Subject: Welding cell for small fabrication shops

Hello,

We fit out job shops that weld frames, brackets and tanks in short runs. They can't find enough welders, and they ask us for a complete station: a six-axis arc-welding robot beside a two-axis positioner that tilts and turns the work. We expect to sell 150 a year. Cabinet and welding source are ours already.

The robot must reach 1.42 m from its first axis to the wrist centre, carry 6 kg at the tool flange, torch included, and repeat within ±0.1 mm. It also carries a full 20 kg wire spool (ISO 544, 300 mm) and a feeder of up to 15 kg. Welding is at 350 A, 60% duty. Torch leads that catch on clamps are the commonest complaint about the robots our customers have now, so please deal with that.

The positioner takes 200 kg. Work is up to 550 mm across and 250 mm high, with its centre of gravity up to 150 mm above the table and 100 mm off its centre. It must tilt 90° both ways, swing through the full 180° within 5 s, and turn a full circle. The table should be no higher than 750 mm for loading. The positioner, swinging, must stay within 1.7 x 0.75 m of floor. The whole station must stay under 700 kg.

It stands on a concrete floor among spatter, grinding dust and fume. No axis may drop when the power fails. Our cabinet drives 220 V servo motors; its robot leads end in two size 10 B plugs, its positioner leads in M23 plugs, and the welding return in a 95-120 bayonet plug.

A machine-building shop will make it. It has no budget for permanent moulds or dies, and bought-in units should be of few kinds. We aim at a cost of 25,000 euros without cabinet and source.

Regards

# The design

## What the brief loads

Three cases size the station.

- **Arm stretched out level.** My mass estimates are lower arm 24 kg, elbow 28, forearm 12 and wrist 4, with the feeder at 15 and the payload at 6. About the shoulder that makes (24×0.30 + 28×0.70 + 15×0.55 + 12×1.09 + 4×1.26 + 6×1.41) × 9.81 ≈ 605 N·m.
- **Work tilted on its side.** The centre of gravity lies √(186² + 100²) = 211 mm from the tilt axis, so 200 kg asks for 414 N·m. The table axis sees 1,962 N × 0.1 m = 196 N·m.
- **Welding current.** 350 A at 60% duty heats like 350 × √0.6 = 271 A.

## Where robot and table stand

Shoulder offset, lower arm and forearm give 160 + 600 + √(630² + 185²) = 1,417 mm of reach. The robot stands 895 mm from the table's centre. With the torch upright over the middle of work 250 mm high, the wrist is 1,229 mm from the shoulder, and 1,257 is available. Seams on the far side are turned or tilted toward the robot.

| Choice | Taken | Alternative | Why it loses |
|---|---|---|---|
| Torch lead | through forearm and hollow wrist | over the arm | hangs where the clamps are |
| Wrist motors | in the forearm, with belts | coaxial with J5 | a 100 mm motor would reach about 190 mm from the wrist's middle; the belt covers end at 99 |
| Work support | cradle between two columns | one column, overhung | 365 kg of work and cradle at 0.48 m tips one bearing with 1.7 kN·m |
| Lower arm | cored casting | milled from solid | the billet, 755 x 191 x 116 mm, weighs about 45 kg |

The spool rides on the turret, so J1 doesn't twist the wire. The feeder sits behind the elbow, in line with the hollow forearm.

## Eight axes from few kinds of drive

One 1.5 kW servo serves J1, J2, tilt and table, and one cycloidal reducer serves J1, J2 and table. That answers the wish for few kinds and serves the cost aim.

| Axis | Load, N·m | Motor × ratio | Reducer allows | Rated after losses |
|---|---|---|---|---|
| J2 | 605 | 7.16 × 101 = 723 | 600 | 570 |
| J3 | about 160 | 3.18 × 101 = 321 | 245 | 245 |
| J4 | 11 | 0.64 × 2 × 50 = 64 | 76 | 45 |
| J5 | 11 | 0.32 × 1.2 × 50 = 19 | 16 | 13 |
| J6 | 3 | 19 × 30/36 = 16 | 13 | 10 |
| Tilt | 414 | 7.16 × 161 = 1,153 | 1,000 | 920 |
| Table | 196 | 723 | 600 | 570 |

J2's load is with a 15 kg feeder at full stretch. The feeder fitted here weighs about 4 kg, which brings it down to 545 N·m, harness and feeder bracket not counted.

J1 lifts nothing. Its inertia, stretched out, is about 80 kg·m²; reaching 259°/s in 0.3 s takes 80 × 4.5 / 0.3 = 1,200 N·m, against a peak of 1,500. The wrist figures put 6 kg at 150 mm from J5, which is 50 mm ahead of the flange, and add the wrist's own weight; J6 has the load 50 mm off its axis.

The cycloidal reducers carry their links on their own angular-contact bearings. Six M12 screws hold the lower arm to J2. At 102 N·m each gives 102 / (0.2 × 12 mm) = 42 kN, so friction carries 6 × 42 × 0.15 × 44.5 mm = 1,680 N·m, more than the 1,500 peak. Hardened washers keep the aluminium under the heads near 140 MPa.

The belts run ahead of 50:1 strain-wave units, which divide their stretch. J6 alone has gears behind its reducer: a bevel pair that turns the drive round the cable's bore. Shims set its backlash, which leaves about 0.05 mm at the wire tip.

## A cradle that forgives its welds

Columns and cradle are welded boxes, mostly of 6.35 mm plate, which keeps the mass down. Welding distorts them, so the trunnion pads and the cradle's joint plates are faced and bored afterwards. They stand at least 1.5 mm proud of the walls beside them where a cutter must pass. The far column holds the tilt drive. The near one has a self-aligning bearing that floats 3 mm each way, and shims under the feet bring both bores in line.

Ten M12 screws and a 16 mm dowel join each cradle arm to its trunnion. The dowel alone could carry the 2,500 N·m peak: 2,500 / 0.08 = 31 kN, or 155 MPa in shear.

The tilt axis is 638 mm up and the table's face 36 mm above it. The table drive hangs in a box under the table, and its corners clear the tread plate by about 210 mm as they swing.

## Keeping welding current out of the bearings

Phenolic laminate insulates the table from its hub. A sprung brass contact on the table's underside takes the current to a 120 mm² return lead, at 2.3 A/mm². The torch lead has 60 mm², at 4.5 A/mm². The feeder stands on an insulating foot with separate screws above and below.

## Materials and processes at 150 a year

Sand patterns pay at this volume, and the shop has no budget for permanent moulds.

| Pieces | Material | Process and what it asks |
|---|---|---|
| Base | cast iron | sand cast, milled; 1.5° draft |
| Turret | ductile iron | sand cast on its side, milled; faces 1.5 mm proud of the skin |
| Lower arm, elbow, forearm and covers, wrist housing | aluminium A356 | sand cast, milled; lower arm with one long core and 9 mm walls |
| Columns, cradle | mild steel S235 | laser or plasma cut, some bent, welded, joints machined |
| Frame | S235 box tube | sawn, welded |
| Table, drive plate | S235 | plasma cut, ground, milled |
| Trunnion parts, table hub | steel C45 | turned, drilled |
| Hood, cable separator, spool hub | PA12 | sintered; the hood in two pieces to fit the powder bed |
| Tool flange; spindle tube | stainless 303; 420 | turned; the tube also hardened and ground |
| Table insulators | phenolic laminate | turned |

Servos, reducers, bearings, belts, bevel gears, feeder and torch are bought.

## Leads that must turn with the joints

The harness rolls in a 620 mm loop round the J1 pedestal, crosses to the lower arm's pockets and enters the elbow's hood. Its trunk wears a spatter sleeve in the open. Through J4 the torch lead has a tube of its own; the four wrist-motor leads lie singly round it and slide, so each twists over its whole length. A swivel in the torch keeps J6 from twisting the lead.

## Overruns

J1 lands on a replaceable mild-steel tongue that bends in a crash. J2 has two polyurethane bumpers, estimated at 130 J each, which the supplier's curve must confirm. The buffers of J3 and tilt are for jog speed only; larger ones, sized for full speed, must be worked out before release.

## Assembly and service

1. Build the J1 drive into the turret from below and screw it to the base, then add J2, lower arm and elbow.
2. Build the wrist on the bench, fit it in the fork, add the J5 and J6 reducers and shim the bevels. Motors slide in for their belts and out for tension.
3. Add feeder and torch, complete the harness, which is laid as the arm grows, then close the hood and the turret's covers and fit the spool.
4. Weld and machine frame, columns and cradle; fit their drives, bring both bores in line with the shims, and fit the table last.
5. Anchor both machines and set the zeros at the gauge holes.

Grease ports, the encoder cells' hatch and the J1 stop are reached from outside.

## Check against the brief

| Target | Verdict |
|---|---|
| Reach 1.42 m | met: 1,417 mm, which rounds to it |
| 6 kg at the flange | to be tested: the wrist carries it up to 50 mm ahead of the flange, but at full stretch with the 4 kg feeder J2 has only 4% in hand, on estimated masses and before harness and feeder bracket, so weigh the links |
| ±0.1 mm | to be tested |
| Spool 20 kg, feeder 15 kg | feeder missed at full stretch: with 15 kg J2 is 6% over its continuous rating. Before release it must take the tilt axis's larger reducer, rated 920 N·m with the same motor, and the parts and stops round it must be reworked to suit; the model still has the smaller reducer, with the parts and stops that suit it; spool to be tested, since its bracket may vibrate near 20 Hz and would then need a stiffening rib |
| 350 A at 60% | leads sized for it; heating to be tested |
| Lead must not catch | to be tested: the torch lead runs inside forearm and wrist, but lies open just behind the elbow and bows out where J5 bends; the harness runs through the lower arm's core but is open at shoulder and elbow, and the welding supply lead still runs outside the arm, so its path past the clamps must be worked out |
| 200 kg, given centre of gravity | met on drive torque; bearing moments to be confirmed by the reducers' maker |
| Work 550 x 250 mm | met: 318 mm radius free between the arms |
| Tilt ±90°, 180° in 5 s | met: 180/50 + 0.5 s of ramps = 4.1 s |
| Full turn | met: ±360° |
| Table below 750 mm | met: 674 mm |
| 1.7 x 0.75 m | met by the positioner itself: 1.52 x 0.65 m, swinging; the largest work sweeps 0.79 m, a miss if the limit includes it, which the buyer must be asked |
| Under 700 kg | 580 kg by estimate; to be weighed |
| No axis drops | every servo has a spring-applied brake; holding under load to be tested |
| Cabinet's plugs, 220 V | met in type: two 10 B sockets, an M23 pair in each column, one 95-120 socket, 220 V servos; contacts to be matched to the cabinet's pin plan |
| Concrete floor, spatter, dust, fume | not shown: the cycloidal reducers and the bearings are sealed, but the strain-wave units' sealing must be confirmed, the anchors' load worked out, and the seals and the table's greased contact tested in dust |
| 25,000 euros | not costed, which must be done before release; shared drives, sand castings and laser-cut plate serve it |

Weak spots that stay open: J4 twists the torch lead by up to 150° and J5 flexes it to roughly 28 mm radius at their limits, so it is a wearing part; its maker must confirm that radius, or J5's range must shrink. J4, J5, J6 and the table have no hard stops, only the controller's limits; J4 and J5, which can tear the leads, must get stops. A J2 runaway at full speed would yield the arm's stop lug, and the arm must then be renewed, so lug and bumpers must be enlarged.

design.py (build123d, millimetres) builds the pieces and their assembly, and ends with product, the parts list, where each made piece names the folder of its shop programs. Its other words: bodies: what moves as one, the first standing still; joins: how the copies of a body hold; joints: a tree, each at 0 in the pose drawn; stops: copies that meet at the end of a range; couples: gears, screws, belts and cables; springs: their two ends; order: each copy with the way it comes from, and how far; show: about six seconds of the product at work; stands: false if it is held, hung or bolted down; mounted: what a wall, door or bench holds; carries: the load of its use; yearly: how many are made in a year; spec: the ratings, loads, sizes and flows of such a product; drives: what moves each axis; tools: tool points with their payload; harnesses: wires and cables with their ends, holds and runs, cut to length. Part 1 of 5:

FILE: design.py
"""Six-axis arc-welding robot (1.42 m reach, 6 kg) beside a two-axis cradle positioner (200 kg)."""

import math
from collections import defaultdict, namedtuple
from functools import cache

from build123d import *
from build123d.topology import SkipClean


# ---------------------------------------------------------------- axes and pose
ROBOT_AT = (-895, 43, 0)  # J1 on the floor, from the middle of the positioner
SHOULDER = (160, 446)  # J2: ahead of J1, above the floor
ARM_LENGTH = 600  # J2 to J3
ELBOW_RISE = 185  # J3 to the J4 axis
FOREARM_LENGTH = 630  # J3 to J5, along J4
FLANGE_DROP = 100  # J5 to the tool flange
TURN, LEAN, WRIST_BEND = -0.8, 14.2, 82.5
TILT_HEIGHT = 638
WRIST_AT = (FOREARM_LENGTH, ELBOW_RISE)
J4_AT = (0, ELBOW_RISE)

# Each link's pieces are drawn about the joint that carries the link.
FLOOR = Location()
BASE = Pos(ROBOT_AT)
TURRET = BASE * Rot(0, 0, TURN)
ARM = TURRET * Pos(SHOULDER[0], 0, SHOULDER[1]) * Rot(0, -90 - LEAN, 0)
ELBOW = ARM * Pos(ARM_LENGTH, 0, 0) * Rot(0, 90, 0)
WRIST = ELBOW * Pos(FOREARM_LENGTH, 0, ELBOW_RISE) * Rot(0, WRIST_BEND - 90, 0)

# ---------------------------------------------------------------- stock and standards
T2, T3, T5, T6, T8, T10, T13, T16, T19, T25 = 1.9, 3.04, 4.76, 6.35, 7.94, 9.53, 12.7, 15.88, 19.05, 25.4  # sheet and plate
DRAFT = math.tan(math.radians(1.5))
PLAY, WIDE_PLAY = 0.04, 0.15  # off a ground spigot or shaft; off a large turned one
PRESS, LEAD_IN = 0.02, 0.5  # interference at a bearing; chamfer at a seat
PITCH = {3: 0.5, 4: 0.7, 5: 0.8, 6: 1, 8: 1.25, 10: 1.5, 12: 1.75, 16: 2, 20: 1.5}
CLEARANCE = {3: 3.4, 4: 4.5, 5: 5.5, 6: 6.6, 8: 9, 10: 11, 12: 13.5, 16: 18}  # ISO 273
CAP_HEAD = {3: (5.5, 2.5), 4: (7, 3), 5: (8.5, 4), 6: (10, 5), 8: (13, 6), 10: (16, 8), 12: (18, 10)}  # ISO 4762: head, key
COUNTERBORE = {3: 6.5, 4: 8, 5: 10, 6: 11, 8: 15, 10: 18, 12: 20}
WASHERS = {6: (6.4, 12, 1.6), 10: (10.5, 20, 2), 12: (13, 24, 2.5)}  # ISO 7089
WIDE_WASHER = (8.4, 24, 2)  # ISO 7093, M8
CONE_WASHERS = {6: (6.4, 14, 1.5), 8: (8.4, 18, 2)}  # DIN 6796, drawn pressed flat: free, they stand 0.5 and 0.6 higher
DOWELS = {3: 10, 4: 12, 5: 12, 8: 20, 10: 20, 16: 32}  # ISO 8734: the length taken for a diameter; half of it is pressed in, the other half slips into its mate
DOWEL_PRESS = 0.03  # the hole that holds it is reamed so much under
ADD, CUT, CLIP = Mode.ADD, Mode.SUBTRACT, Mode.INTERSECT
MIDDLE = (0, 0)


# ---------------------------------------------------------------- features
# A feature lies along "X", "Y" or "Z"; its sketch is in (y, z), (x, z) or (x, y).
def point(axis, level, at=MIDDLE):
    u, v = at[:2]
    return Vector(*{"X": (level, u, v), "Y": (u, level, v), "Z": (u, v, level)}[axis[-1]])


def direction(way):
    return point(way, -1 if way[0] == "-" else 1)


def polar(r, angle, at=MIDDLE):
    return at[0] + r * math.cos(math.radians(angle)), at[1] + r * math.sin(math.radians(angle))


def bolt_circle(d, count, start=0, at=MIDDLE):
    return [polar(d / 2, start + 360 * k / count, at) for k in range(count)]


def grid(us, vs):
    return [(u, v) for u in us for v in vs]


def both(size, about=0):
    return about - size, about + size


def rect(u0, u1, v0, v1, r=0):
    return [(u0, v0, r), (u1, v0, r), (u1, v1, r), (u0, v1, r)]


def hexagon(flats):
    return bolt_circle(flats / math.cos(math.radians(30)), 6)


def moved(corners, by):
    return [(c[0] + by[0], c[1] + by[1], *c[2:]) for c in corners]


def swung(corners, angle, at=MIDDLE):
    """Corners turned about their origin, which then goes to a place."""
    return [(*polar(c[1], angle + 90, polar(c[0], angle, at)), *c[2:]) for c in corners]


def chamfered(profile, size=LEAD_IN, over=0):
    """A turned profile (diameter, z), anticlockwise, with a lead-in at each outside corner over that diameter."""
    out, flat = [], [Vector(c[0] / 2, c[1]) for c in profile]
    for a, b, c in zip(flat[-1:] + flat[:-1], flat, flat[1:] + flat[:1]):
        p, q = (b - a).normalized(), (c - b).normalized()
        out += [b - p * size, b + q * size] if 2 * b.X > over and p.cross(q).Z > 0.9 else [b]
    return [(2 * v.X, v.Y) for v in out]


def round_end(before, at, r, after):
    """From one corner anticlockwise round a circle to the next corner."""
    bearing = [math.degrees(math.atan2(p[1] - at[1], p[0] - at[0]) + side * math.acos(r / math.dist(p[:2], at))) for p, side in ((before, 1), (after, -1))]
    quarter = (bearing[1] - bearing[0]) % 360 / 4
    return [before, *[(*polar(r / math.cos(math.radians(quarter)), bearing[0] + k * quarter, at), r) for k in (1, 3)], after]


def inset_corner(a, b, c, by):
    p, q = (Vector(*b[:2]) - Vector(*a[:2])).normalized(), (Vector(*c[:2]) - Vector(*b[:2])).normalized()
    shift, r = Vector(-p.Y - q.Y, p.X + q.X) * (by / (1 + p.dot(q))), b[2] if len(b) > 2 else 0
    return b[0] + shift.X, b[1] + shift.Y, r and max(r - by * math.copysign(1, p.cross(q).Z), 1)


def inset(corners, by):
    """Anticlockwise corners (u, v, radius), moved inward."""
    return [inset_corner(*three, by) for three in zip(corners[-1:] + corners[:-1], corners, corners[1:] + corners[:1])]


def outline(axis, level, corners):
    """A closed wire of lines and tangent arcs through corners (u, v) or (u, v, radius)."""
    edges, ends = [], []
    for a, b, c in zip(corners[-1:] + corners[:-1], corners, corners[1:] + corners[:1]):
        tip, r = point(axis, level, b), b[2] if len(b) > 2 else 0
        p, q = (point(axis, level, a) - tip).normalized(), (point(axis, level, c) - tip).normalized()
        half = math.radians(p.get_angle(q)) / 2
        ends.append((tip + p * (r / math.tan(half)), tip + (p + q).normalized() * (r / math.sin(half) - r), tip + q * (r / math.tan(half))) if r else (tip,))
    for this, following in zip(ends, ends[1:] + ends[:1]):
        if len(this) > 1:
            edges.append(Edge.make_three_point_arc(*this))
        if (following[0] - this[-1]).length > 1e-6:
            edges.append(Edge.make_line(this[-1], following[0]))
    return Wire(edges)


def pad(axis, corners, start, end, mode=ADD):
    extrude(Face(outline(axis, start, corners)), abs(end - start), dir=point(axis, end - start).normalized(), mode=mode)


def drafted(axis, corners, levels, mode=ADD):
    """A pad through levels (place, inset)."""
    add(Solid.make_loft([outline(axis, level, inset(corners, by)) for level, by in levels], ruled=True), mode=mode)


def parted(start, parting, end):
    """Levels that draw from a parting plane to both sides."""
    return [(level, abs(level - parting) * DRAFT) for level in (start, parting, end)]


def disc(axis, at, d, start, end, mode=ADD):
    places = at if isinstance(at, list) else [at]
    add([Solid.make_cylinder(d / 2, abs(end - start), Plane(point(axis, min(start, end), p), z_dir=point(axis, 1))) for p in places], mode=mode)


def turned(profile, axis="Z", at=MIDDLE, mode=ADD):
    """Revolves corners (diameter, place) or (diameter, place, radius)."""
    radial = point(axis, 0, (0, -1))
    plane = Plane(point(axis, 0, at), x_dir=radial, z_dir=radial.cross(point(axis, 1)))
    section = plane * Face(outline("Z", 0, [(c[0] / 2, *c[1:]) for c in profile]))
    add(Solid.revolve(section, 360, Axis(plane.origin, point(axis, 1))), mode=mode)


def oval(axis, level, u0, u1, v0, v1, n):
    """A section between an ellipse (n = 2) and a rectangle."""
    turns = [math.radians(a) for a in range(0, 360, 15)]
    sizes = [(abs(math.cos(t)) ** n + abs(math.sin(t)) ** n) ** (-1 / n) for t in turns]
    spots = [((u0 + u1 + (u1 - u0) * s * math.cos(t)) / 2, (v0 + v1 + (v1 - v0) * s * math.sin(t)) / 2) for t, s in zip(turns, sizes)]
    return Wire([Edge.make_spline([point(axis, level, p) for p in spots], periodic=True, parameters=list(range(len(spots) + 1)))])


def sculpted(axis, rows, place=FLOOR, mode=ADD):
    """A smooth body through rows (place, u0, u1, v0, v1, n)."""
    add(place * Solid.make_loft([oval(axis, *row) for row in rows]), mode=mode)


def edges_at(builder, axis, *levels):
    k = "XYZ".index(axis)
    return [e for e in builder.edges() for level in levels if all(abs(tuple(e @ t)[k] - level) < 1e-3 for t in (0, 0.3, 0.6, 1))]


# Holes are listed once for each piece; its model, its screws and its programs all read the list.
# kind: drill, ream, tap, seat (a fitting bore with a lead-in), bore (one without) or room (a free one); way: out of the face; level: the face; sunk: a counterbore (diameter, depth).
Holes = namedtuple("Holes", "kind way level points d depth sunk", defaults=[None])
HOLES = defaultdict(dict)


def tapped(way, level, points, m, depth):
    return Holes("tap", way, level, points, m, depth)


def drilled(way, level, points, d, depth):
    return Holes("drill", way, level, points, d, depth)


def reamed(way, level, points, d, depth):
    return Holes("ream", way, level, points, d, depth)


def dowelled(way, level, points, d, under=0):
    return reamed(way, level, points, d - under, DOWELS[d] / 2 + 1.5)


def cleared(way, level, points, m, depth, sunk=0):
    return Holes("drill", way, level, points, CLEARANCE[m], depth, (COUNTERBORE[m], sunk) if sunk else None)


def washered(way, level, points, m, depth):
    """Clearance holes, spot-faced so that their washers lie flush."""
    return Holes("drill", way, level, points, CLEARANCE[m], depth, (WASHERS[m][1] + 1, WASHERS[m][2]))


def tooling(way, level, points, depth):
    """For the screws that hold a weldment on its fixture, sunk below the face that is cut."""
    return Holes("drill", way, level, points, CLEARANCE[6], depth, (13, 6.5))


def seat(way, level, at, d, depth, kind="seat"):
    return Holes(kind, way, level, [at], d, depth)


def drill(piece):
    for holes in HOLES[piece].values():
        inward = 1 if holes.way[0] == "-" else -1
        if holes.kind == "seat":
            section = [(0, 0), (holes.d + 2 * LEAD_IN, 0), (holes.d, LEAD_IN), (holes.d, holes.depth), (0, holes.depth)]
            turned([(d, holes.level + inward * depth) for d, depth in section], holes.way[1], holes.points[0], CUT)
        else:
            for d, depth in filter(None, [(holes.d, holes.depth), holes.sunk]):
                disc(holes.way[1], list(holes.points), d, holes.level, holes.level + inward * depth, CUT)


def turned_and_drilled(name, profile):
    with BuildPart() as piece:
        turned(profile)
        drill(name)
    return piece.part


# ---------------------------------------------------------------- standard parts
@cache
def make_cap_screw(m, length):
    head, key = CAP_HEAD[m]
    with BuildPart() as screw:
        turned([(0, -length), (0.8 * m, -length), (m, 0.1 * m - length), (m, 0), (head, 0), (head, 0.9 * m), (head - 0.2 * m, m), (0, m)])
        pad("Z", hexagon(key), 0.45 * m, m, CUT)
    return screw.part


COUNTERSINK = 2.24  # ISO 10642, times the thread


def make_countersunk_screw(m, length):
    with BuildPart() as screw:
        turned([(0, -length), (0.8 * m, -length), (m, 0.1 * m - length), *[(d, (d - COUNTERSINK * m) / 2) for d in (m, 2 * m)], (2 * m, 0), (0, 0)])
        pad("Z", hexagon(0.6 * m), -0.4 * m, 0, CUT)
    return screw.part


@cache
def make_set_screw(m, length):
    with BuildPart() as screw:
        turned([(0, -length), (0.8 * m, -length), (m, 0.1 * m - length), (m, 0), (0, 0)])
        pad("Z", hexagon(m / 2), -0.4 * m, 0, CUT)
    return screw.part


HOLES["Dowel 16"]["puller"] = tapped("+Z", DOWELS[16] / 2, [MIDDLE], 8, 16)


def make_dowel(d):
    with BuildPart() as dowel:
        turned(chamfered(rect(0, d, *both(DOWELS[d] / 2)), d / 10))
        drill(f"Dowel {d}")
    return dowel.part


def make_diamond_pin(d):
    """A dowel whose free half is relieved along x, toward the pilot or dowel beside it, and bears on two lands."""
    half, land = DOWELS[d] / 2, d / 4
    with BuildPart() as pin:
        turned([(0, 0), (d - PLAY / 2, 0), (d - PLAY / 2, half - d / 10), (0.8 * d, half), (0, half)])
        pad("Z", [(0.4 * d, 0), (land / 2, d / 2), (-land / 2, d / 2), (-0.4 * d, 0), (-land / 2, -d / 2), (land / 2, -d / 2)], 0, half, CLIP)
        turned([(0, -half), (0.8 * d, -half), (d, d / 10 - half), (d, 0), (0, 0)])
    return pin.part


POST_LENGTH, POST_STUD, POST_FLATS = 30, 8, 8


def make_tie_post():
    with BuildPart() as post:
        pad("Z", hexagon(POST_FLATS), 0, POST_LENGTH)
        disc("Z", MIDDLE, 5, -POST_STUD, 0)
        disc("Z", MIDDLE, 5, POST_LENGTH - POST_STUD, POST_LENGTH, CUT)
    return post.part


LOCK_NUT, M20_HOLE = 3, 20.5
HOLES["Lock nut"]["thread"] = tapped("+Z", LOCK_NUT, [MIDDLE], 20, LOCK_NUT)


def make_lock_nut():  # M20 x 1.5, EN 60423
    with BuildPart() as nut:
        pad("Z", hexagon(24), 0, LOCK_NUT)
        drill("Lock nut")
    return nut.part


def make_ring(bore, d, width):
    with BuildPart() as ring:
        disc("Z", MIDDLE, d, 0, width)
        disc("Z", MIDDLE, bore, 0, width, CUT)
    return ring.part


def make_race(bore, d, width, inner):
    pitch, rise, a, b = (bore + d) / 2, (d - bore) / 5, 0.3 * width, 0.7 * width
    with BuildPart() as race:
        if inner:
            turned([(bore, 0), (pitch - rise, 0), (pitch - rise, a), (pitch + rise, a), (pitch + rise, b), (pitch - rise, b), (pitch - rise, width), (bore, width)])
        else:
            turned([(pitch, 0), (d, 0), (d, width), (pitch, width), (pitch, b + PLAY), (pitch + rise + PLAY, b + PLAY), (pitch + rise + PLAY, a - PLAY), (pitch, a - PLAY)])
    return race.part


def make_shaft_seal(bore, d, width):
    with BuildPart() as seal:
        turned([(bore + 2, 0), (d, 0), (d, width), (d - 3, width), (d - 3, 2), (bore + 5, 2), (bore + 4, width - 2), (bore, width - 2), (bore, width - 3)])
    return seal.part


GROOVE, CORD = (1.5, 2.7), 2  # O-ring groove to ISO 3601-2: depth, width; the cord, drawn unsqueezed


def make_o_ring(d):
    with BuildPart() as ring:
        Torus((d - GROOVE[0]) / 2, CORD / 2)
    return ring.part


# J1 bends a steel tongue, J2 squeezes a bumper, and J3 lands on a pad.
STOP_PAD = (24, 12, 3)
BUMPER_D, BUMPER_HEIGHT, BUMPER_STUD = 32, 32, (6, 10)  # at half its height it has taken about 130 J, and presses with 19 kN


def make_stop_bumper():
    m, length = BUMPER_STUD
    return turned_and_drilled("Stop bumper", [(0, -length), (m, -length), (m, 0), (BUMPER_D, 0), (BUMPER_D, BUMPER_HEIGHT, 2), (0, BUMPER_HEIGHT)])


def make_stop_pad():
    with BuildPart() as buffer:
        pad("Z", rect(*both(STOP_PAD[0] / 2), *both(STOP_PAD[1] / 2), 2), 0, STOP_PAD[2])
    return buffer.part


# ---------------------------------------------------------------- servo motors (bought
# The flange face is z = 0 and the shaft points to +z. Both sockets face +x.
Servo = namedtuple("Servo", "square pcd m spigot pilot flange body cap shaft shaft_length kg sold_as")
SERVOS = {
    "Large servo": Servo(130, 145, 8, 110, 6, 13, 112, 44, 22, 45, 7.0, "AC servo motor 130, 1.5 kW, 220 V, 7.16 N m, 2000 rpm rated and 4500 top, 24 V brake, absolute encoder"),
    "Elbow servo": Servo(120, 145, 8, 110, 3, 13, 105, 36, 19, 45, 5.5, "AC servo motor 120, 1 kW, 220 V, 3.18 N m, 3000 rpm rated and 5000 top, 24 V brake, absolute encoder"),
    "Roll servo": Servo(60, 70, 4, 50, 3, 8, 86, 28, 14, 29, 1.3, "AC servo motor 60, 200 W, 220 V, 0.64 N m, 3000 rpm rated and 6000 top, 24 V brake, absolute encoder"),
    "Wrist servo": Servo(40, 46, 4, 30, 2.5, 6, 76, 24, 8, 25, 0.6, "AC servo motor 40, 100 W, 220 V, 0.32 N m, 3000 rpm rated and 6000 top, 24 V brake, absolute encoder"),
}
SERVO_SHARE = {"frame": 0.33, "stator": 0.36, "rotor": 0.19, "brake": 0.07, "encoder": 0.02, "bearing": 0.015}  # of the motor's mass
# Motors that stand in the open have sealed round sockets; the two inside the forearm have crimp housings under sealed hoods. Power, encoder:
SERVO_PLUGS = {"Large servo": ("M23 6", "M12 8"), "Elbow servo": ("M23 6", "M12 8"), "Roll servo": ("M17 6", "M12 8"), "Wrist servo": ("Mini-Fit 2x3", "Micro-Fit 2x4")}
ROUND_SOCKETS = {"M23 6": (23, 12), "M17 6": (17, 10), "M12 8": (12, 9), "M8 3": (8, 7)}  # diameter, height
SOCKET_PITCH = 15
KEY = {22: (8, 3), 19: (6, 2.5)}  # ISO 773 on that shaft: width, height above it
SHAFT_FLAT = 0.5


def servo_screws(name, at=MIDDLE):
    s = SERVOS[name]
    return bolt_circle(s.pcd, 4 if s.square > 40 else 2, 45, at)


for unit, s in SERVOS.items():
    HOLES[unit + " frame"]["screws"] = cleared("-Z", -s.flange, servo_screws(unit), s.m, s.flange)
    if s.shaft in KEY:
        HOLES[unit + " rotor"]["pinion"] = tapped("+Z", s.shaft_length, [MIDDLE], 6, 16)


def servo_socket(name, side):
    """The mouth of the power (-1) or the encoder socket (1)."""
    s, plug = SERVOS[name], SERVO_PLUGS[name][side > 0]
    if plug not in ROUND_SOCKETS:
        return 0.47 * s.square, side * SOCKET_PITCH / 2, -s.body - s.cap / 2
    d, height = ROUND_SOCKETS[plug]
    return (0.35 * s.square + 2 + height, 0, -s.body - s.cap / 2) if side > 0 else (s.square / 2 + 2 + height, 0, d - 4 - s.body)


def servo_inside(name):
    """Bore, diameter and ends of what the frame holds."""
    s = SERVOS[name]
    return {"stator": (0.45 * s.square, 0.78 * s.square, -0.66 * s.body, -0.16 * s.body), "brake": (0.55 * s.square, 0.78 * s.square, -0.86 * s.body, -0.7 * s.body),
            "encoder": (s.shaft + 1, 0.4 * s.square, -s.body - 0.7 * s.cap, -s.body - 0.2 * s.cap), "bearing": (s.shaft + PLAY, 2 * s.shaft, -0.12 * s.body, -0.03 * s.body)}


def make_servo_frame(name):
    s, inside = SERVOS[name], servo_inside(name)
    half, cap, notch = s.square / 2, 0.35 * s.square, s.pcd / math.sqrt(8) - 0.62 * CAP_HEAD[s.m][0]
    with BuildPart() as frame:
        pad("Z", rect(-half, half, -half, half, 0.07 * s.square), -s.body, 0)
        for u, v in grid(both(1), both(1)):
            pad("Z", rect(*sorted((u * notch, u * s.square)), *sorted((v * notch, v * s.square)), s.m), -s.body, -s.flange, CUT)
        for rib in both(0.12 * s.square):
            for side in both(half):
                pad("Z", rect(*both(1.5, rib), *both(1.5, side)), -s.body, -s.flange, CUT)
                pad("Z", rect(*both(1.5, side), *both(1.5, rib)), -s.body, -s.flange, CUT)
        turned([(0, 0), (s.spigot - PLAY, 0), (s.spigot - PLAY, s.pilot - 0.5), (s.spigot - 1, s.pilot), (0, s.pilot)])
        pad("Z", rect(-cap, cap, -cap, cap, 0.6 * cap), -s.body - s.cap, -s.body)
        for u, v in grid(both(half - 0.8 * s.m), both(notch - s.m)) + grid(both(notch - s.m), both(half - 0.8 * s.m)) if s.square > 100 else ():  # heads of the tie screws
            disc("Z", (u, v), s.m + 2, -s.body - 6, -s.body)
            pad("Z", moved(hexagon(5), (u, v)), -s.body - 6, -s.body - 3, CUT)
        for side, plug in zip(both(1), SERVO_PLUGS[name]):
            x, y, z = servo_socket(name, side)
            if plug in ROUND_SOCKETS:
                d, height = ROUND_SOCKETS[plug]
                pad("X", rect(*both(d / 2 + 3), *both(d / 2 + 3, z), 2), 0, x - height)
                disc("X", (y, z), d, 0, x)
            else:
                wide, long, deep = (3.7, 6.7, 6) if side > 0 else (5, 7.2, 9)
                pad("X", rect(*sorted((0, side * (SOCKET_PITCH - 1))), *both(9, z)), 0, x)
                pad("X", rect(*both(wide, y), *both(long, z)), x - deep, x, CUT)
        drill(name + " frame")
        disc("Z", MIDDLE, inside["stator"][1], inside["brake"][2], inside["stator"][3], CUT)
        disc("Z", MIDDLE, *inside["encoder"][1:], CUT)
        disc("Z", MIDDLE, 2 * s.shaft, -0.97 * s.body, -0.03 * s.body, CUT)
        disc("Z", MIDDLE, s.shaft + 1, inside["encoder"][3], s.pilot, CUT)
    return frame.part


def make_servo_part(name, part):
    bore, d, start, end = servo_inside(name)[part]
    with BuildPart() as ring:
        turned(rect(bore, d, start, end))
    return ring.part


def make_servo_rotor(name):
    s, inside = SERVOS[name], servo_inside(name)
    with BuildPart() as rotor:
        turned([(0, -s.body - 0.6 * s.cap), (s.shaft, -s.body - 0.6 * s.cap), (s.shaft, s.shaft_length - 0.5), (s.shaft - 1, s.shaft_length), (0, s.shaft_length)])
        for bore, _, start, end in (inside["stator"], inside["brake"]):  # magnets, brake disc
            disc("Z", MIDDLE, bore - 1, start + 2, end - 2)
        if s.shaft in KEY:
            pad("Z", rect(0, s.shaft / 2 + KEY[s.shaft][1], *both(KEY[s.shaft][0] / 2)), 14, s.shaft_length - 2)
        else:
            pad("Z", rect(s.shaft / 2 - SHAFT_FLAT, s.shaft, *both(s.shaft)), 6, s.shaft_length, CUT)
        drill(name + " rotor")
    return rotor.part


# ---------------------------------------------------------------- cycloidal reducers (bought
# The case seats on z = 0 and the output faces +z; it runs in its own angular-contact pair. Lip seals on output and pinion keep the grease in the unit.
# Fresh grease goes in at the port on the case's +x, or at the one in the output's face, and drives the old out at the port on the case's +y. The output's dowel is on its +x.
Cycloid = namedtuple("Cycloid", "d case pcd m spigot output height rows output_m nipple dowel dowel_r servo ratio rated kg")
CYCLOIDS = {
    "Main reducer": Cycloid(190, 30, 171, 8, 156, 126, 38, (39.5, 47), 12, 52, 10, 48, "Large servo", 101, 600, 8.5),
    "Elbow reducer": Cycloid(145, 24, 130, 6, 112, 94, 31, (31, 35), 10, 35, 8, 35, "Elbow servo", 101, 245, 3.8),
    "Tilt reducer": Cycloid(224, 48, 202, 10, 176, 150, 56, (60, 60), 12, 60, 10, 60, "Large servo", 161, 1000, 15),
}
SPIGOT_LENGTH, PILOT, WALL = 12, 3, 55  # the case's spigot; the output's depth in its link; reducer seat to motor flange in the arm
SPIGOT_SEAT = SPIGOT_LENGTH + 0.5
ROW_ANGLE, INPUT_COVER = 35.5, 3 - SPIGOT_LENGTH
PINION_START, PINION_SHORT = 10, 6  # from the motor's flange; its tip ends this far short of the output's face, with its teeth in the planet gears
PINIONS = {}


def cut_pinion(piece, name, wall):
    """An input pinion, cut to the length that its wall between reducer and motor asks for."""
    c = CYCLOIDS[name]
    tip, shaft_end = wall + c.height - PINION_SHORT, SERVOS[c.servo].shaft_length
    PINIONS[piece] = name, wall, tip
    HOLES[piece]["screws"] = cleared("+Z", tip, [MIDDLE], 6, tip - shaft_end, tip - shaft_end - 5)


def case_screws(name, at=MIDDLE):
    return bolt_circle(CYCLOIDS[name].pcd, 8, 22.5, at)


def output_screws(name, at=MIDDLE, turn=0):
    """Two rows of three."""
    return [polar(CYCLOIDS[name].rows[abs(k)], turn + side + k * ROW_ANGLE, at) for side in both(90) for k in (-1, 0, 1)]


for unit, c in CYCLOIDS.items():
    HOLES[unit + " case"] = {"screws": cleared("+Z", c.case, case_screws(unit), c.m, c.case, c.m + 1)}
    for port, way in (("grease inlet", "+X"), ("grease outlet", "+Y")):
        HOLES[unit + " case"] |= {port: tapped(way, c.d / 2, [(0, c.case / 2)], 8, 11), port + " way": drilled(way, c.d / 2, [(0, c.case / 2)], 5, (c.d - c.output) / 2 + 1)}
    HOLES[unit + " output"] = {"link": tapped("+Z", c.height, output_screws(unit), c.output_m, 20), "dowel": dowelled("+Z", c.height, [(c.dowel_r, 0)], c.dowel, DOWEL_PRESS)}
OUTPUT_RECESS = 60  # centres the table's hub
HOLES["Main reducer output"]["recess"] = seat("+Z", CYCLOIDS["Main reducer"].height, MIDDLE, OUTPUT_RECESS, PILOT)


def carrier_outline(c, gap):
    """The output's outside, with its two rows of balls."""
    d, balls = c.output + gap, c.output + 10 + gap
    return [corner for z in (-4, c.case - 8) for corner in ((d, z - 4 - gap), (balls, z - gap), (balls, z + 1 + gap), (d, z + 5 + gap))]


def make_reducer_case(name):
    c = CYCLOIDS[name]
    lip = SERVOS[c.servo].shaft + 14.1
    with BuildPart() as case:
        turned([(c.output + 0.1, c.case), *carrier_outline(c, 0.1)[::-1], (c.output + 0.1, INPUT_COVER), (lip, INPUT_COVER), (lip + 2, -SPIGOT_LENGTH), (c.spigot - 2, -SPIGOT_LENGTH),
                (c.spigot - PLAY, 1 - SPIGOT_LENGTH), (c.spigot - PLAY, 0), (c.d, 0), (c.d, c.case - 1), (c.d - 2, c.case)])
        turned(rect(c.spigot - 2 * GROOVE[0], c.d, *both(GROOVE[1] / 2, -SPIGOT_LENGTH / 2)), mode=CUT)
        drill(name + " case")
    return case.part


def make_reducer_output(name):
    c = CYCLOIDS[name]
    pocket = SERVOS[c.servo].shaft + 15
    with BuildPart() as output:
        turned([(pocket, INPUT_COVER + 0.5), (c.output - PLAY, INPUT_COVER + 0.5), *carrier_outline(c, -PLAY), (c.output - PLAY, c.height - 0.8), (c.output - 1.6, c.height),
                (0, c.height), (0, c.height - 4), (pocket, c.height - 4)])
        disc("Z", (-c.nipple, 0), 6, c.height - 2, c.height, CUT)  # flush grease nipple
        drill(name + " output")
    return output.part


def make_reducer_pinion(piece):
    name, _, tip = PINIONS[piece]
    s = SERVOS[CYCLOIDS[name].servo]
    with BuildPart() as gear:
        turned([(s.shaft + 1, PINION_START), (s.shaft + 14, PINION_START), (s.shaft + 14, tip - 22), (s.shaft + 8, tip - 18), (s.shaft + 8, tip - 14), (s.shaft + 13, tip - 14),
                (s.shaft + 13, tip - 1), (s.shaft + 11, tip), (0, tip), (0, s.shaft_length), (s.shaft, s.shaft_length), (s.shaft, PINION_START + 0.5)])
        pad("Z", rect(0, s.shaft / 2 + KEY[s.shaft][1] + 0.3, *both(KEY[s.shaft][0] / 2)), PINION_START, s.shaft_length, CUT)
        drill(piece)
    return gear.part


# ---------------------------------------------------------------- strain-wave reducers (bought
STRAIN_WAVE_RATIO = 50
# J4, hollow unit 32: the flange's lower face is z = 0 and the output faces +z.
ROLL_D, ROLL_FLANGE, ROLL_PCD, ROLL_BODY, ROLL_DEPTH = 147, 11, 132, 115, 32.5
ROLL_OUT, ROLL_OUT_D, ROLL_OUT_PCD = 25, 97, 72
ROLL_IN, ROLL_IN_D, ROLL_IN_PCD, ROLL_SHAFT, ROLL_BORE = -39.5, 54, 45, 44, 36
HOLES["Roll reducer case"]["screws"] = cleared("-Z", 0, bolt_circle(ROLL_PCD, 12), 5, ROLL_FLANGE)
ROLL_DOWEL = [polar(ROLL_OUT_PCD / 2, 90)]
HOLES["Roll reducer output"] = {"shaft": tapped("+Z", ROLL_OUT, bolt_circle(ROLL_OUT_PCD, 6), 5, 7.5), "dowel": dowelled("+Z", ROLL_OUT, ROLL_DOWEL, 5)}
HOLES["Roll reducer input"]["pulley"] = tapped("-Z", ROLL_IN, bolt_circle(ROLL_IN_PCD, 6), 4, 5.5)


def make_roll_reducer_case():
    with BuildPart() as case:
        turned([(ROLL_SHAFT + 0.1, -ROLL_DEPTH), (ROLL_BODY, -ROLL_DEPTH), (ROLL_BODY, 0), (ROLL_D, 0), (ROLL_D, ROLL_FLANGE), (ROLL_BODY - PLAY, ROLL_FLANGE),
                (ROLL_BODY - PLAY, ROLL_OUT - 2), (ROLL_BODY - 2, ROLL_OUT - 1), (ROLL_OUT_D + 0.1, ROLL_OUT - 1), (ROLL_OUT_D + 0.1, 2), (ROLL_SHAFT + 0.1, 2)])
        disc("Z", MIDDLE, ROLL_BODY - 6, ROLL_OUT - 4, ROLL_OUT, CUT)
        drill("Roll reducer case")
    return case.part


def make_roll_reducer_output():
    with BuildPart() as output:
        turned([(ROLL_SHAFT + 1, 2.1), (ROLL_OUT_D - PLAY, 2.1), (ROLL_OUT_D - PLAY, ROLL_OUT - 0.5), (ROLL_OUT_D - 1, ROLL_OUT), (ROLL_SHAFT + 1, ROLL_OUT)])
        drill("Roll reducer output")
    return output.part


def make_roll_reducer_input():
    with BuildPart() as shaft:
        turned([(ROLL_BORE, ROLL_IN), (ROLL_IN_D - PLAY, ROLL_IN), (ROLL_IN_D - PLAY, -ROLL_DEPTH - 0.4), (ROLL_SHAFT, -ROLL_DEPTH - 0.4), (ROLL_SHAFT, ROLL_OUT + 1), (ROLL_BORE, ROLL_OUT + 1)])
        drill("Roll reducer input")
    return shaft.part


# J5 and J6, flat unit 17 on a crossed roller bearing: the flange seats on z = 0 and the output faces +z.
FLAT_D, FLAT_FLANGE, FLAT_PCD, FLAT_BODY, FLAT_LENGTH = 86, 8, 76, 66, 9
FLAT_OUT, FLAT_OUT_D, FLAT_OUT_PCD, FLAT_PILOT, FLAT_IN, FLAT_SHAFT = 14, 50, 28, 16, -25, 8
HOLES["Wrist reducer case"]["screws"] = cleared("-Z", -FLAT_FLANGE, bolt_circle(FLAT_PCD, 6, 30), 4, FLAT_FLANGE)
HOLES["Wrist reducer output"]["link"] = tapped("+Z", FLAT_OUT, bolt_circle(FLAT_OUT_PCD, 6), 4, 9)


def make_wrist_reducer_case():
    with BuildPart() as case:
        turned([(FLAT_SHAFT + 0.1, -FLAT_FLANGE), (FLAT_D, -FLAT_FLANGE), (FLAT_D, 0), (FLAT_BODY - PLAY, 0), (FLAT_BODY - PLAY, FLAT_LENGTH - 0.5), (FLAT_BODY - 1, FLAT_LENGTH),
                (FLAT_OUT_D + 0.1, FLAT_LENGTH), (FLAT_OUT_D + 0.1, 8), (FLAT_OUT_D + 6.1, 5), (FLAT_OUT_D + 0.1, 2), (FLAT_OUT_D + 0.1, -4), (FLAT_SHAFT + 0.1, -4)])
        drill("Wrist reducer case")
    return case.part


def make_wrist_reducer_output():
    d = FLAT_OUT_D - PLAY
    with BuildPart() as output:
        turned([(0, 2), (43, 2), (43, -3.5), (d, -3.5), (d, 2), (d + 6, 5), (d, 8), (d, FLAT_OUT - 0.5), (d - 1, FLAT_OUT), (FLAT_PILOT, FLAT_OUT), (FLAT_PILOT, FLAT_OUT - PILOT), (0, FLAT_OUT - PILOT)])
        drill("Wrist reducer output")
    return output.part


def make_wrist_reducer_input():
    with BuildPart() as shaft:
        turned([(0, FLAT_IN), (FLAT_SHAFT - 1, FLAT_IN), (FLAT_SHAFT, FLAT_IN + 0.5), (FLAT_SHAFT, -3.8), (42.5, -3.8), (42.5, 1.8), (0, 1.8)])
        pad("Z", rect(FLAT_SHAFT / 2 - SHAFT_FLAT, FLAT_SHAFT, *both(FLAT_SHAFT)), FLAT_IN, -FLAT_FLANGE - 1, CUT)
    return shaft.part


# ---------------------------------------------------------------- belts, pulleys and bevel gears (bought
# Their makers supply the pulleys bored and the bevel gears as a lapped pair, with hubs to these sizes.
BELT_PITCH, BELT_LAND, BELT_BACK, TOOTH_DEPTH = 3, 0.38, 0.8, 1.2  # HTD 3M
Pulley = namedtuple("Pulley", "teeth belt bore hub_d hub")
PULLEYS = {"Roll motor pulley": Pulley(40, 9, 14, 26, 9), "Roll pulley": Pulley(80, 9, ROLL_BORE, 62, 3),
           "Wrist motor pulley": Pulley(25, 6, 8, 18, 7), "Wrist pulley": Pulley(30, 6, 8, 18, 7)}
PULLEY_FLANGE = 1
HOLES["Roll pulley"]["screws"] = cleared("+Z", 9, bolt_circle(ROLL_IN_PCD, 6), 4, 9)
for unit in ("Roll motor pulley", "Wrist motor pulley", "Wrist pulley"):
    HOLES[unit]["set screw"] = tapped("+X", PULLEYS[unit].hub_d / 2, [(0, PULLEYS[unit].hub / 2)], 4, (PULLEYS[unit].hub_d - PULLEYS[unit].bore) / 2 + 1)


def pitch_radius(name):
    return PULLEYS[name].teeth * BELT_PITCH / (2 * math.pi)


def belt_middle(name):
    """From the hub's end."""
    return PULLEYS[name].hub + PULLEY_FLANGE + (PULLEYS[name].belt + 1) / 2


def belt_length(first, second, centres):
    r, big = pitch_radius(first), pitch_radius(second)
    return round((2 * centres + math.pi * (r + big) + (big - r) ** 2 / centres) / BELT_PITCH) * BELT_PITCH


def make_pulley(name):
    p, r = PULLEYS[name], pitch_radius(name) - BELT_LAND
    start, end = both((p.belt + 1) / 2, belt_middle(name))
    with BuildPart() as pulley:
        pad("Z", [polar(r - depth, 360 * (k + share) / p.teeth) for k in range(p.teeth) for share, depth in ((0, 0), (0.35, 0), (0.5, TOOTH_DEPTH), (0.85, TOOTH_DEPTH))], start, end)
        disc("Z", MIDDLE, p.hub_d, 0, p.hub)
        disc("Z", MIDDLE, 2 * r + 4, p.hub, start)
        disc("Z", MIDDLE, 2 * r + 4, end, end + PULLEY_FLANGE)
        disc("Z", MIDDLE, p.bore, 0, end + PULLEY_FLANGE, CUT)
        if name == "Roll pulley":
            disc("Z", MIDDLE, ROLL_IN_D, 0, 2, CUT)
            disc("Z", MIDDLE, ROLL_IN_D + 2, HOLES[name]["screws"].level, end + PULLEY_FLANGE, CUT)
        drill(name)
    return pulley.part


def make_belt(first, second, centres):
    """Round the first pulley at the origin and the second on +x."""
    slant = math.degrees(math.asin((pitch_radius(second) - pitch_radius(first)) / centres))
    with BuildPart() as belt:
        for rise, mode in ((BELT_BACK, ADD), (-BELT_LAND, CUT)):
            r, big, far = pitch_radius(first) + rise, pitch_radius(second) + rise, (centres, 0)
            with BuildSketch():
                with BuildLine():
                    near_arc = ThreePointArc(polar(r, 90 + slant), polar(r, 180), polar(r, -90 - slant))
                    far_arc = ThreePointArc(polar(big, -90 - slant, far), polar(big, 0, far), polar(big, 90 + slant, far))
                    Line(near_arc @ 1, far_arc @ 0)
                    Line(far_arc @ 1, near_arc @ 0)
                make_face()
            extrude(amount=PULLEYS[first].belt / 2, both=True, mode=mode)
    return belt.part


BEVEL_MODULE, BEVEL_FACE, DRIVER_TEETH, DRIVEN_TEETH = 1.5, 9, 36, 30
BACKLASH, BEVEL_SHIM = 0.015, 0.3  # off each gear's teeth, 0.05 at the wire's tip; it is set with a shim behind each gear, picked in steps of 0.02


def bevel_teeth(teeth, mate):
    """The toothed cone of a straight bevel gear, apex at the origin and back toward -z; gives the root circle (diameter, z) at toe and heel."""
    cone, r = math.atan2(teeth, mate), BEVEL_MODULE * teeth / 2
    back, toe = r / math.cos(cone), 1 - BEVEL_FACE * math.sin(cone) / r
    pressure = math.radians(20)
    flank = []
    for rise in (BEVEL_MODULE * h for h in (-1.25, -0.8, -0.4, 0, 0.35, 0.7, 1)):
        angle = math.acos(min(1, back * math.cos(pressure) / (back + rise)))
        half = (math.pi * BEVEL_MODULE / 2 - BACKLASH) / (2 * back) + math.tan(pressure) - pressure - math.tan(angle) + angle
        flank.append((r + rise * math.cos(cone), (back + rise) * half, rise * math.sin(cone) - BEVEL_MODULE * mate / 2))
    root_r, root_half, root_z = flank[0]
    flank.insert(0, (root_r - 0.3 * math.cos(cone), root_half, root_z - 0.3 * math.sin(cone)))
    heel = [Vector(p) for p in flank] + [Vector(x, -y, z) for x, y, z in flank[::-1]]
    tooth = Solid.make_loft([Wire.make_polygon([p * size for p in heel]) for size in (0.99, toe + 0.02)], ruled=True)
    add([Rot(0, 0, 360 * k / teeth) * tooth for k in range(teeth)])
    return (2 * root_r * toe, root_z * toe), (2 * root_r, root_z)


MAIN, SMALL, TILT = CYCLOIDS.values()
PAD = 1.5  # a machined face stands this far above the cast skin

# ---------------------------------------------------------------- base
FOOT = rect(-230, 158, -154.5, 154.5, 16)
FOOT_HEIGHT, BOX_HEIGHT, BOX_BACK, BOX_BLEND, DRUM_D, DRUM_HEIGHT = 24, 143, -275, 6, 296, 180
BOX_SIDE = [(-290, -155, 8), (-202, -155, 8), (-202, -102, 22), (-110.5, -102, 60), (-82.5, -123, 8), (-50, -110, 8)]  # its neck sweeps into the drum
REAR_BOX = BOX_SIDE + [(x, -y, r) for x, y, r in BOX_SIDE[::-1]]
BASE_FLOOR, BOX_CEILING, LOOP_D, PEDESTAL_D, PEDESTAL_TOP = 12, 132, 274, 148, 110
BOX_MOUTH = rect(-134, 134, BASE_FLOOR, BOX_CEILING, 6)
DISC_GRIP = 34  # under the heads of the six screws at J1, J2 and J3
J1_FACE = PEDESTAL_TOP - PILOT
J1_SEAT = J1_FACE + MAIN.height
LOOP_POST = (106, 140)  # radius and bearing of both ties of the J1 cable loop
PLATE_SCREWS = grid(both(143), (16, 130))
# The J1 stop is a T of mild steel on the box's roof. Its tongue stays elastic under the drive's peak torque; a crash at full speed and load bends it
# at its tapered root, and it is then renewed from outside
STOP_X, STOP_BAR, TONGUE_WIDTH, TONGUE_TIP, STOP_SCREWS = -254, (18, 58), 20, 94, grid([0], (-47, -17, 17, 47))
TONGUE_ROOT, TONGUE_TAPER = 24, 54  # its width at the bar; where its flanks turn parallel
STOP_SEAT, STOP_RIB, STOP_BED = BOX_HEIGHT + 3, 124, rect(BOX_BACK - 6, STOP_X + STOP_BAR[0] + 4, *both(STOP_BAR[1] + 3), 4)
BOX_RELIEF, RELIEF = rect(-300, -186, -170, 170), 3  # the box stands clear of the floor
HOLES["Base"] = {
    "anchors": cleared("-Z", 0, grid(both(132), both(132)), 16, FOOT_HEIGHT),
    "dowels": drilled("-Z", 0, grid([-173], both(138)), 10, FOOT_HEIGHT),
    "screws": cleared("-Z", J1_FACE - DISC_GRIP - 2, output_screws("Main reducer"), 12, DISC_GRIP + 2, 2),
    "earth": tapped("+Z", FOOT_HEIGHT, [(-165, 118)], 6, FOOT_HEIGHT),
    "post": tapped("+Z", BASE_FLOOR, [polar(*LOOP_POST)], 5, BASE_FLOOR),
    "pilot": seat("+Z", PEDESTAL_TOP, MIDDLE, MAIN.output, PILOT),
    "J1 dowel": dowelled("+Z", J1_FACE, [(MAIN.dowel_r, 0)], MAIN.dowel),
    "stop": tapped("+Z", STOP_SEAT, moved(STOP_SCREWS, (STOP_X, 0)), 10, STOP_SEAT - STOP_RIB),
    "grease": tapped("+Y", DRUM_D / 2, [(0, J1_SEAT - MAIN.case / 2)], 16, 12),  # faces one port of the J1 reducer, and the other after a quarter turn
    "plate": tapped("-X", BOX_BACK, PLATE_SCREWS, 5, 15),
}


def base_skin():
    with BuildPart() as box:
        drafted("Z", REAR_BOX, [(0, 0), (BOX_HEIGHT, 3)])
        fillet(edges_at(box, "Z", BOX_HEIGHT), 4.5)
    with BuildPart() as blend:
        pad("Z", rect(-320, 0, -180, 180), FOOT_HEIGHT - 3, FOOT_HEIGHT)
        add(box.part)
        fillet([e for e in blend.edges(Select.NEW) if e.center().Z > FOOT_HEIGHT - 1], BOX_BLEND)
        drafted("Z", FOOT, [(0, 3), (2 * FOOT_HEIGHT, 3 + 2 * FOOT_HEIGHT * DRAFT)], CLIP)
    with BuildPart() as base:
        drafted("Z", FOOT, [(0, 0), (FOOT_HEIGHT, FOOT_HEIGHT * DRAFT)])
        fillet(edges_at(base, "Z", FOOT_HEIGHT), 2.5)
        turned([(0, 0), (DRUM_D + 6.2, 0), (DRUM_D + 6.2, FOOT_HEIGHT - 0.1), (DRUM_D, FOOT_HEIGHT - 0.1, 3), (DRUM_D - 6, DRUM_HEIGHT), (0, DRUM_HEIGHT)])
        add(box.part)
        add(blend.part)
        drafted("Z", STOP_BED, [(BOX_HEIGHT - 1, -1), (STOP_SEAT, 0)])
    return base.part


def base_rooms():
    """The ring in which the cable loop rolls, the connector box, and the pocket under the pedestal."""
    with BuildPart() as rooms:
        turned([(PEDESTAL_D + 4, BASE_FLOOR, 5), (LOOP_D, BASE_FLOOR, 5), (LOOP_D, DRUM_HEIGHT + 30), (0, DRUM_HEIGHT + 30), (0, PEDESTAL_TOP), (PEDESTAL_D, PEDESTAL_TOP)])
        pad("X", rect(-91, 91, BASE_FLOOR, BOX_CEILING, 6), BOX_BACK, -95)
        pad("X", BOX_MOUTH, BOX_BACK, -214)
        pad("Z", rect(BOX_BACK, STOP_BED[1][0], -140, 140), STOP_RIB, BOX_HEIGHT, CUT)  # a rib under the stop, from wall to wall
        pad("X", rect(-170, 170, -10, BOX_HEIGHT + 15), BOX_BACK - 40, BOX_BACK)
        turned([(0, -25), (124, -25), (120, HOLES["Base"]["screws"].level, 3), (0, HOLES["Base"]["screws"].level)])
    return rooms.part


def make_base():
    with BuildPart() as base:
        add(base_skin())
        add(base_rooms(), mode=CUT)
        pad("Z", BOX_RELIEF, 0, RELIEF, CUT)
        drill("Base")
    return base.part


STOP_SIDE = [(-STOP_BAR[0], -STOP_BAR[1], 4), (STOP_BAR[0], -STOP_BAR[1], 4), (STOP_BAR[0], -TONGUE_ROOT / 2, 6), (TONGUE_TAPER, -TONGUE_WIDTH / 2, 20),
             (TONGUE_TIP, -TONGUE_WIDTH / 2, 4)]
STOP_OUTLINE = STOP_SIDE + [(x, -y, r) for x, y, r in STOP_SIDE[::-1]]
HOLES["Stop block"]["screws"] = cleared("+Z", T25, STOP_SCREWS, 10, T25)


def make_stop_block():
    with BuildPart() as block:
        pad("Z", STOP_OUTLINE, 0, T25)
        drill("Stop block")
    return block.part


# The connector plate lies in its own x and y, outside up
SOCKET_AT, SOCKET_SCREWS, SOCKET_CUTOUT = grid((-68, 32), [104]), grid(both(41.5), both(16)), (33, 18)  # heavy-duty size 10 B
BOARD_AT, BOARD_SIZE, BOARD_THICKNESS, BOARD_GAP = (0, 47), (150, 56), 1.6, 10
BOARD_SCREWS, ENCODER_PLUGS = grid((-70, 0, 70), both(23)), grid(range(-55, 56, 22), [10])
CELLS_AT, CELL_SCREWS, CELL_D, CELL_LENGTH = (108, 72), grid([0], both(31)), 14.5, 50
HATCH_SCREWS, EARTH_AT = grid([0], both(44)), (-100, 55)
HOLES["Connector plate"] = {
    "screws": cleared("+Z", T5, PLATE_SCREWS, 5, T5),
    "sockets": tapped("+Z", T5, [p for at in SOCKET_AT for p in moved(SOCKET_SCREWS, at)], 4, T5),
    "hatch": tapped("+Z", T5, moved(HATCH_SCREWS, CELLS_AT), 4, T5),
    "board": tapped("+Z", T5, moved(BOARD_SCREWS, BOARD_AT), 3, T5),
    "earth": tapped("+Z", T5, [EARTH_AT], 4, T5),
}
HOLES["Cell hatch"] = {"screws": cleared("+Z", T3, HATCH_SCREWS, 4, T3), "holder": tapped("+Z", T3, CELL_SCREWS, 3, T3)}
HOLES["Base signal socket"]["screws"] = HOLES["Base power socket"]["screws"] = cleared("+Z", 5, SOCKET_SCREWS, 4, 5)
HOLES["Encoder board"]["screws"] = drilled("+Z", BOARD_THICKNESS, BOARD_SCREWS, 3.2, BOARD_THICKNESS)
HOLES["Cell holder"]["screws"] = cleared("+Z", 3, CELL_SCREWS, 3, 3)


def make_connector_plate():
    with BuildPart() as plate:
        pad("Z", rect(-151, 151, 7, 140, 5), 0, T5)
        for u, v in SOCKET_AT:
            pad("Z", rect(*both(SOCKET_CUTOUT[0], u), *both(SOCKET_CUTOUT[1], v), 2), 0, T5, CUT)
        pad("Z", moved(rect(-20, 20, -37, 37, 6), CELLS_AT), 0, T5, CUT)
        drill("Connector plate")
    return plate.part


def make_cell_hatch():  # the cells come out on it, while the controller stays plugged in and feeds the encoders
    with BuildPart() as hatch:
        pad("Z", rect(-26, 26, -51, 51, 5), 0, T3)
        drill("Cell hatch")
    return hatch.part


SOCKET_CONTACTS = {"Base signal socket": [(2, grid(range(-24, 25, 8), range(-10, 11, 4)))],
                   "Base power socket": [(4.5, grid((-15, 0, 15), (-11, 0, 11))), (2, grid([u for module in (-15, 0, 15) for u in both(4, module)], both(5.5)))]}


def make_base_socket(name):
    with BuildPart() as socket:
        pad("Z", rect(-46.5, 46.5, -21.5, 21.5, 4), 0, 5)
        pad("Z", rect(-36.5, 36.5, -21.5, 21.5, 4), 5, 29)
        pad("Z", rect(-33, 33, -18, 18, 2), 16, 29, CUT)
        pad("Z", rect(-30, 30, -16.5, 16.5, 2), -12, 26)  # contact insert
        for d, places in SOCKET_CONTACTS[name]:
            disc("Z", places, d, 18, 26, CUT)
        for side in both(23):  # latches
            pad("Z", rect(-20, 20, *both(1.5, side)), 12, 34)
        drill(name)
    return socket.part


def make_encoder_board():
    with BuildPart() as board:
        pad("Z", rect(*both(BOARD_SIZE[0] / 2), *both(BOARD_SIZE[1] / 2)), 0, BOARD_THICKNESS)
        drill("Encoder board")
    return board.part


def make_cell_holder():
    with BuildPart() as holder:
        pad("Z", rect(-6, 6, -35, 35, 3), 0, 3)
        pad("Z", rect(-17, 17, -27, 27), 0, 15)
        disc("Y", grid(both(8), [9.5]), CELL_D, *both(CELL_LENGTH / 2), CUT)
        drill("Cell holder")
    return holder.part


def make_cell():
    with BuildPart() as cell:
        disc("Y", MIDDLE, CELL_D, *both(CELL_LENGTH / 2))
    return cell.part


MOTOR_BASE_D = 198
HOLES["Motor base"] = {"case": cleared("+Z", WALL, case_screws("Main reducer"), 8, WALL), "motor": tapped("+Z", WALL, servo_screws("Large servo"), 8, 20)}
MOTOR_BASE = chamfered([(MAIN.spigot, 0), (MOTOR_BASE_D - WIDE_PLAY, 0), (MOTOR_BASE_D - WIDE_PLAY, WALL), (110, WALL), (110, SPIGOT_SEAT), (MAIN.spigot, SPIGOT_SEAT)])


def make_motor_base():  # carries the J1 motor above its reducer
    with BuildPart() as base:
        turned(MOTOR_BASE)
        drill("Motor base")
    return base.part


# ---------------------------------------------------------------- turret
SKIRT_Z, DECK_Z, SIDE_Y, BULGE_R = 175, 297, 193, 218

TURRET_UNDER, TURRET_FLOOR = 186, 196
EAR_NEAR, EAR_R = -45, 101
EAR_FAR, RIB_Y = EAR_NEAR + WALL, -EAR_NEAR - PAD
DOME = [(SKIRT_Z, -197, 197, -197, 197, 2), (215, -195, 193, -190, 190, 2), (255, -190, 184, -184, 184, 2), (295, -180, 171, -174, 174, 2),
        (335, -160, 156, -152, 152, 2), (376, -125, 140, -115, 115, 2)]
EAR = [(120, SKIRT_Z - 9), (201, SKIRT_Z - 9), (203, 240, 120), *round_end((260, 375, 150), SHOULDER, EAR_R, (30, 345))]
SIDE_BOSS = [(-159, 189, 32), (55, 189, 42), (55, DECK_Z + 1, 58), (-159, DECK_Z + 1)]
SPOOL_BOSS = [(-159, 200, 20), (-45, 200, 20), (-45, DECK_Z + 1), (-159, DECK_Z + 1)]
DECK_SWEEP = [(-250, DECK_Z), (38, DECK_Z, 45), (104, 391), (-250, 391)]
DECK_STEP, MOTOR_PAD = -78, moved(rect(-64, 64, -64, 64, 10), SHOULDER)
STOP_LUG, J1_STOP = [(172, 148, 4), (197, 148, 4), (199, 200), (172, 200)], 171
LUG_FLANK = swung(rect(-210, -160, -TONGUE_WIDTH / 2, 40), J1_STOP)  # each flank lands flat on the tongue
# Two bosses on the ear meet the bumpers of a lug on the lower arm: bearing about J2, span across it, and tip
J2_RANGE, J2_BUMPERS, J2_LUG_R, J2_LUG_HALF = (-42, 155), (49, 18), 115, 17
J2_BOSSES = [(90 - limit + bearing + 2 * side, sorted((side * BUMPER_HEIGHT / 2, side * (BUMPER_HEIGHT / 2 + width))), tip)
             for limit, bearing, side, width, tip in zip(J2_RANGE, J2_BUMPERS, (1, -1), (32, 26), (-78, -70))]
CHAMBER = [(-148, -183, 8), (-5, -183, 8), (50, -150, 40), (152, -60, 40), (152, 60, 40), (45, 162, 40), (-148, 172, 8), (-148, 132, 8), (-200, 45, 60), (-200, -45, 60), (-148, -132, 8)]
NOTCH_X, NOTCH = 32, rect(-SIDE_Y, -167, 246, 274)  # where the harness leaves
NOTCH_AT = (-180, 260)
SIDE_SCREWS = [(-119, 199), (-25, 199), (43, 224), (2, 288), (-72, 289), (-151, 289)]
TOP_SCREWS = [(-207, 0), *grid([-163], both(126)), *grid([-92], (-160, -36, 160))]
SPOOL_SCREWS = grid((-135, -75), (222, 264))
FLOOR_POSTS = [(-112, -99.5), (-66, 116)]
EAR_PLUG, EAR_PLUG_Z = [(192, -8)], 544
HOLES["Turret"] = {
    "motor base": seat("-Z", TURRET_UNDER, MIDDLE, MOTOR_BASE_D, J1_SEAT + WALL - TURRET_UNDER),
    "J1 case": tapped("-Z", J1_SEAT + WALL, case_screws("Main reducer"), 8, 17),
    "loop post": tapped("-Z", TURRET_UNDER, [polar(*LOOP_POST)], 5, 11),
    "posts": tapped("-Z", TURRET_UNDER, FLOOR_POSTS, 5, TURRET_FLOOR - TURRET_UNDER),
    "reducer": seat("-Y", EAR_NEAR, SHOULDER, MAIN.spigot, SPIGOT_SEAT),
    "bore": seat("-Y", EAR_NEAR + SPIGOT_SEAT, SHOULDER, 110, WALL - SPIGOT_SEAT, "bore"),
    "J2 case": tapped("-Y", EAR_NEAR, case_screws("Main reducer", SHOULDER), 8, 18),
    "side cover": tapped("-Y", -SIDE_Y, SIDE_SCREWS, 5, 10),
    "J2 motor": tapped("+Y", EAR_FAR, servo_screws("Large servo", SHOULDER), 8, 16),
    "spool": tapped("+Y", SIDE_Y, SPOOL_SCREWS, 8, 16),
    "top cover": tapped("+Z", DECK_Z, TOP_SCREWS, 5, 10),
    "vent way": drilled("+Z", EAR_PLUG_Z, EAR_PLUG, 8.5, 58),  # into the room behind the reducer, where a leaking seal shows
    "vent": tapped("+Z", EAR_PLUG_Z, EAR_PLUG, 10, 18),
}
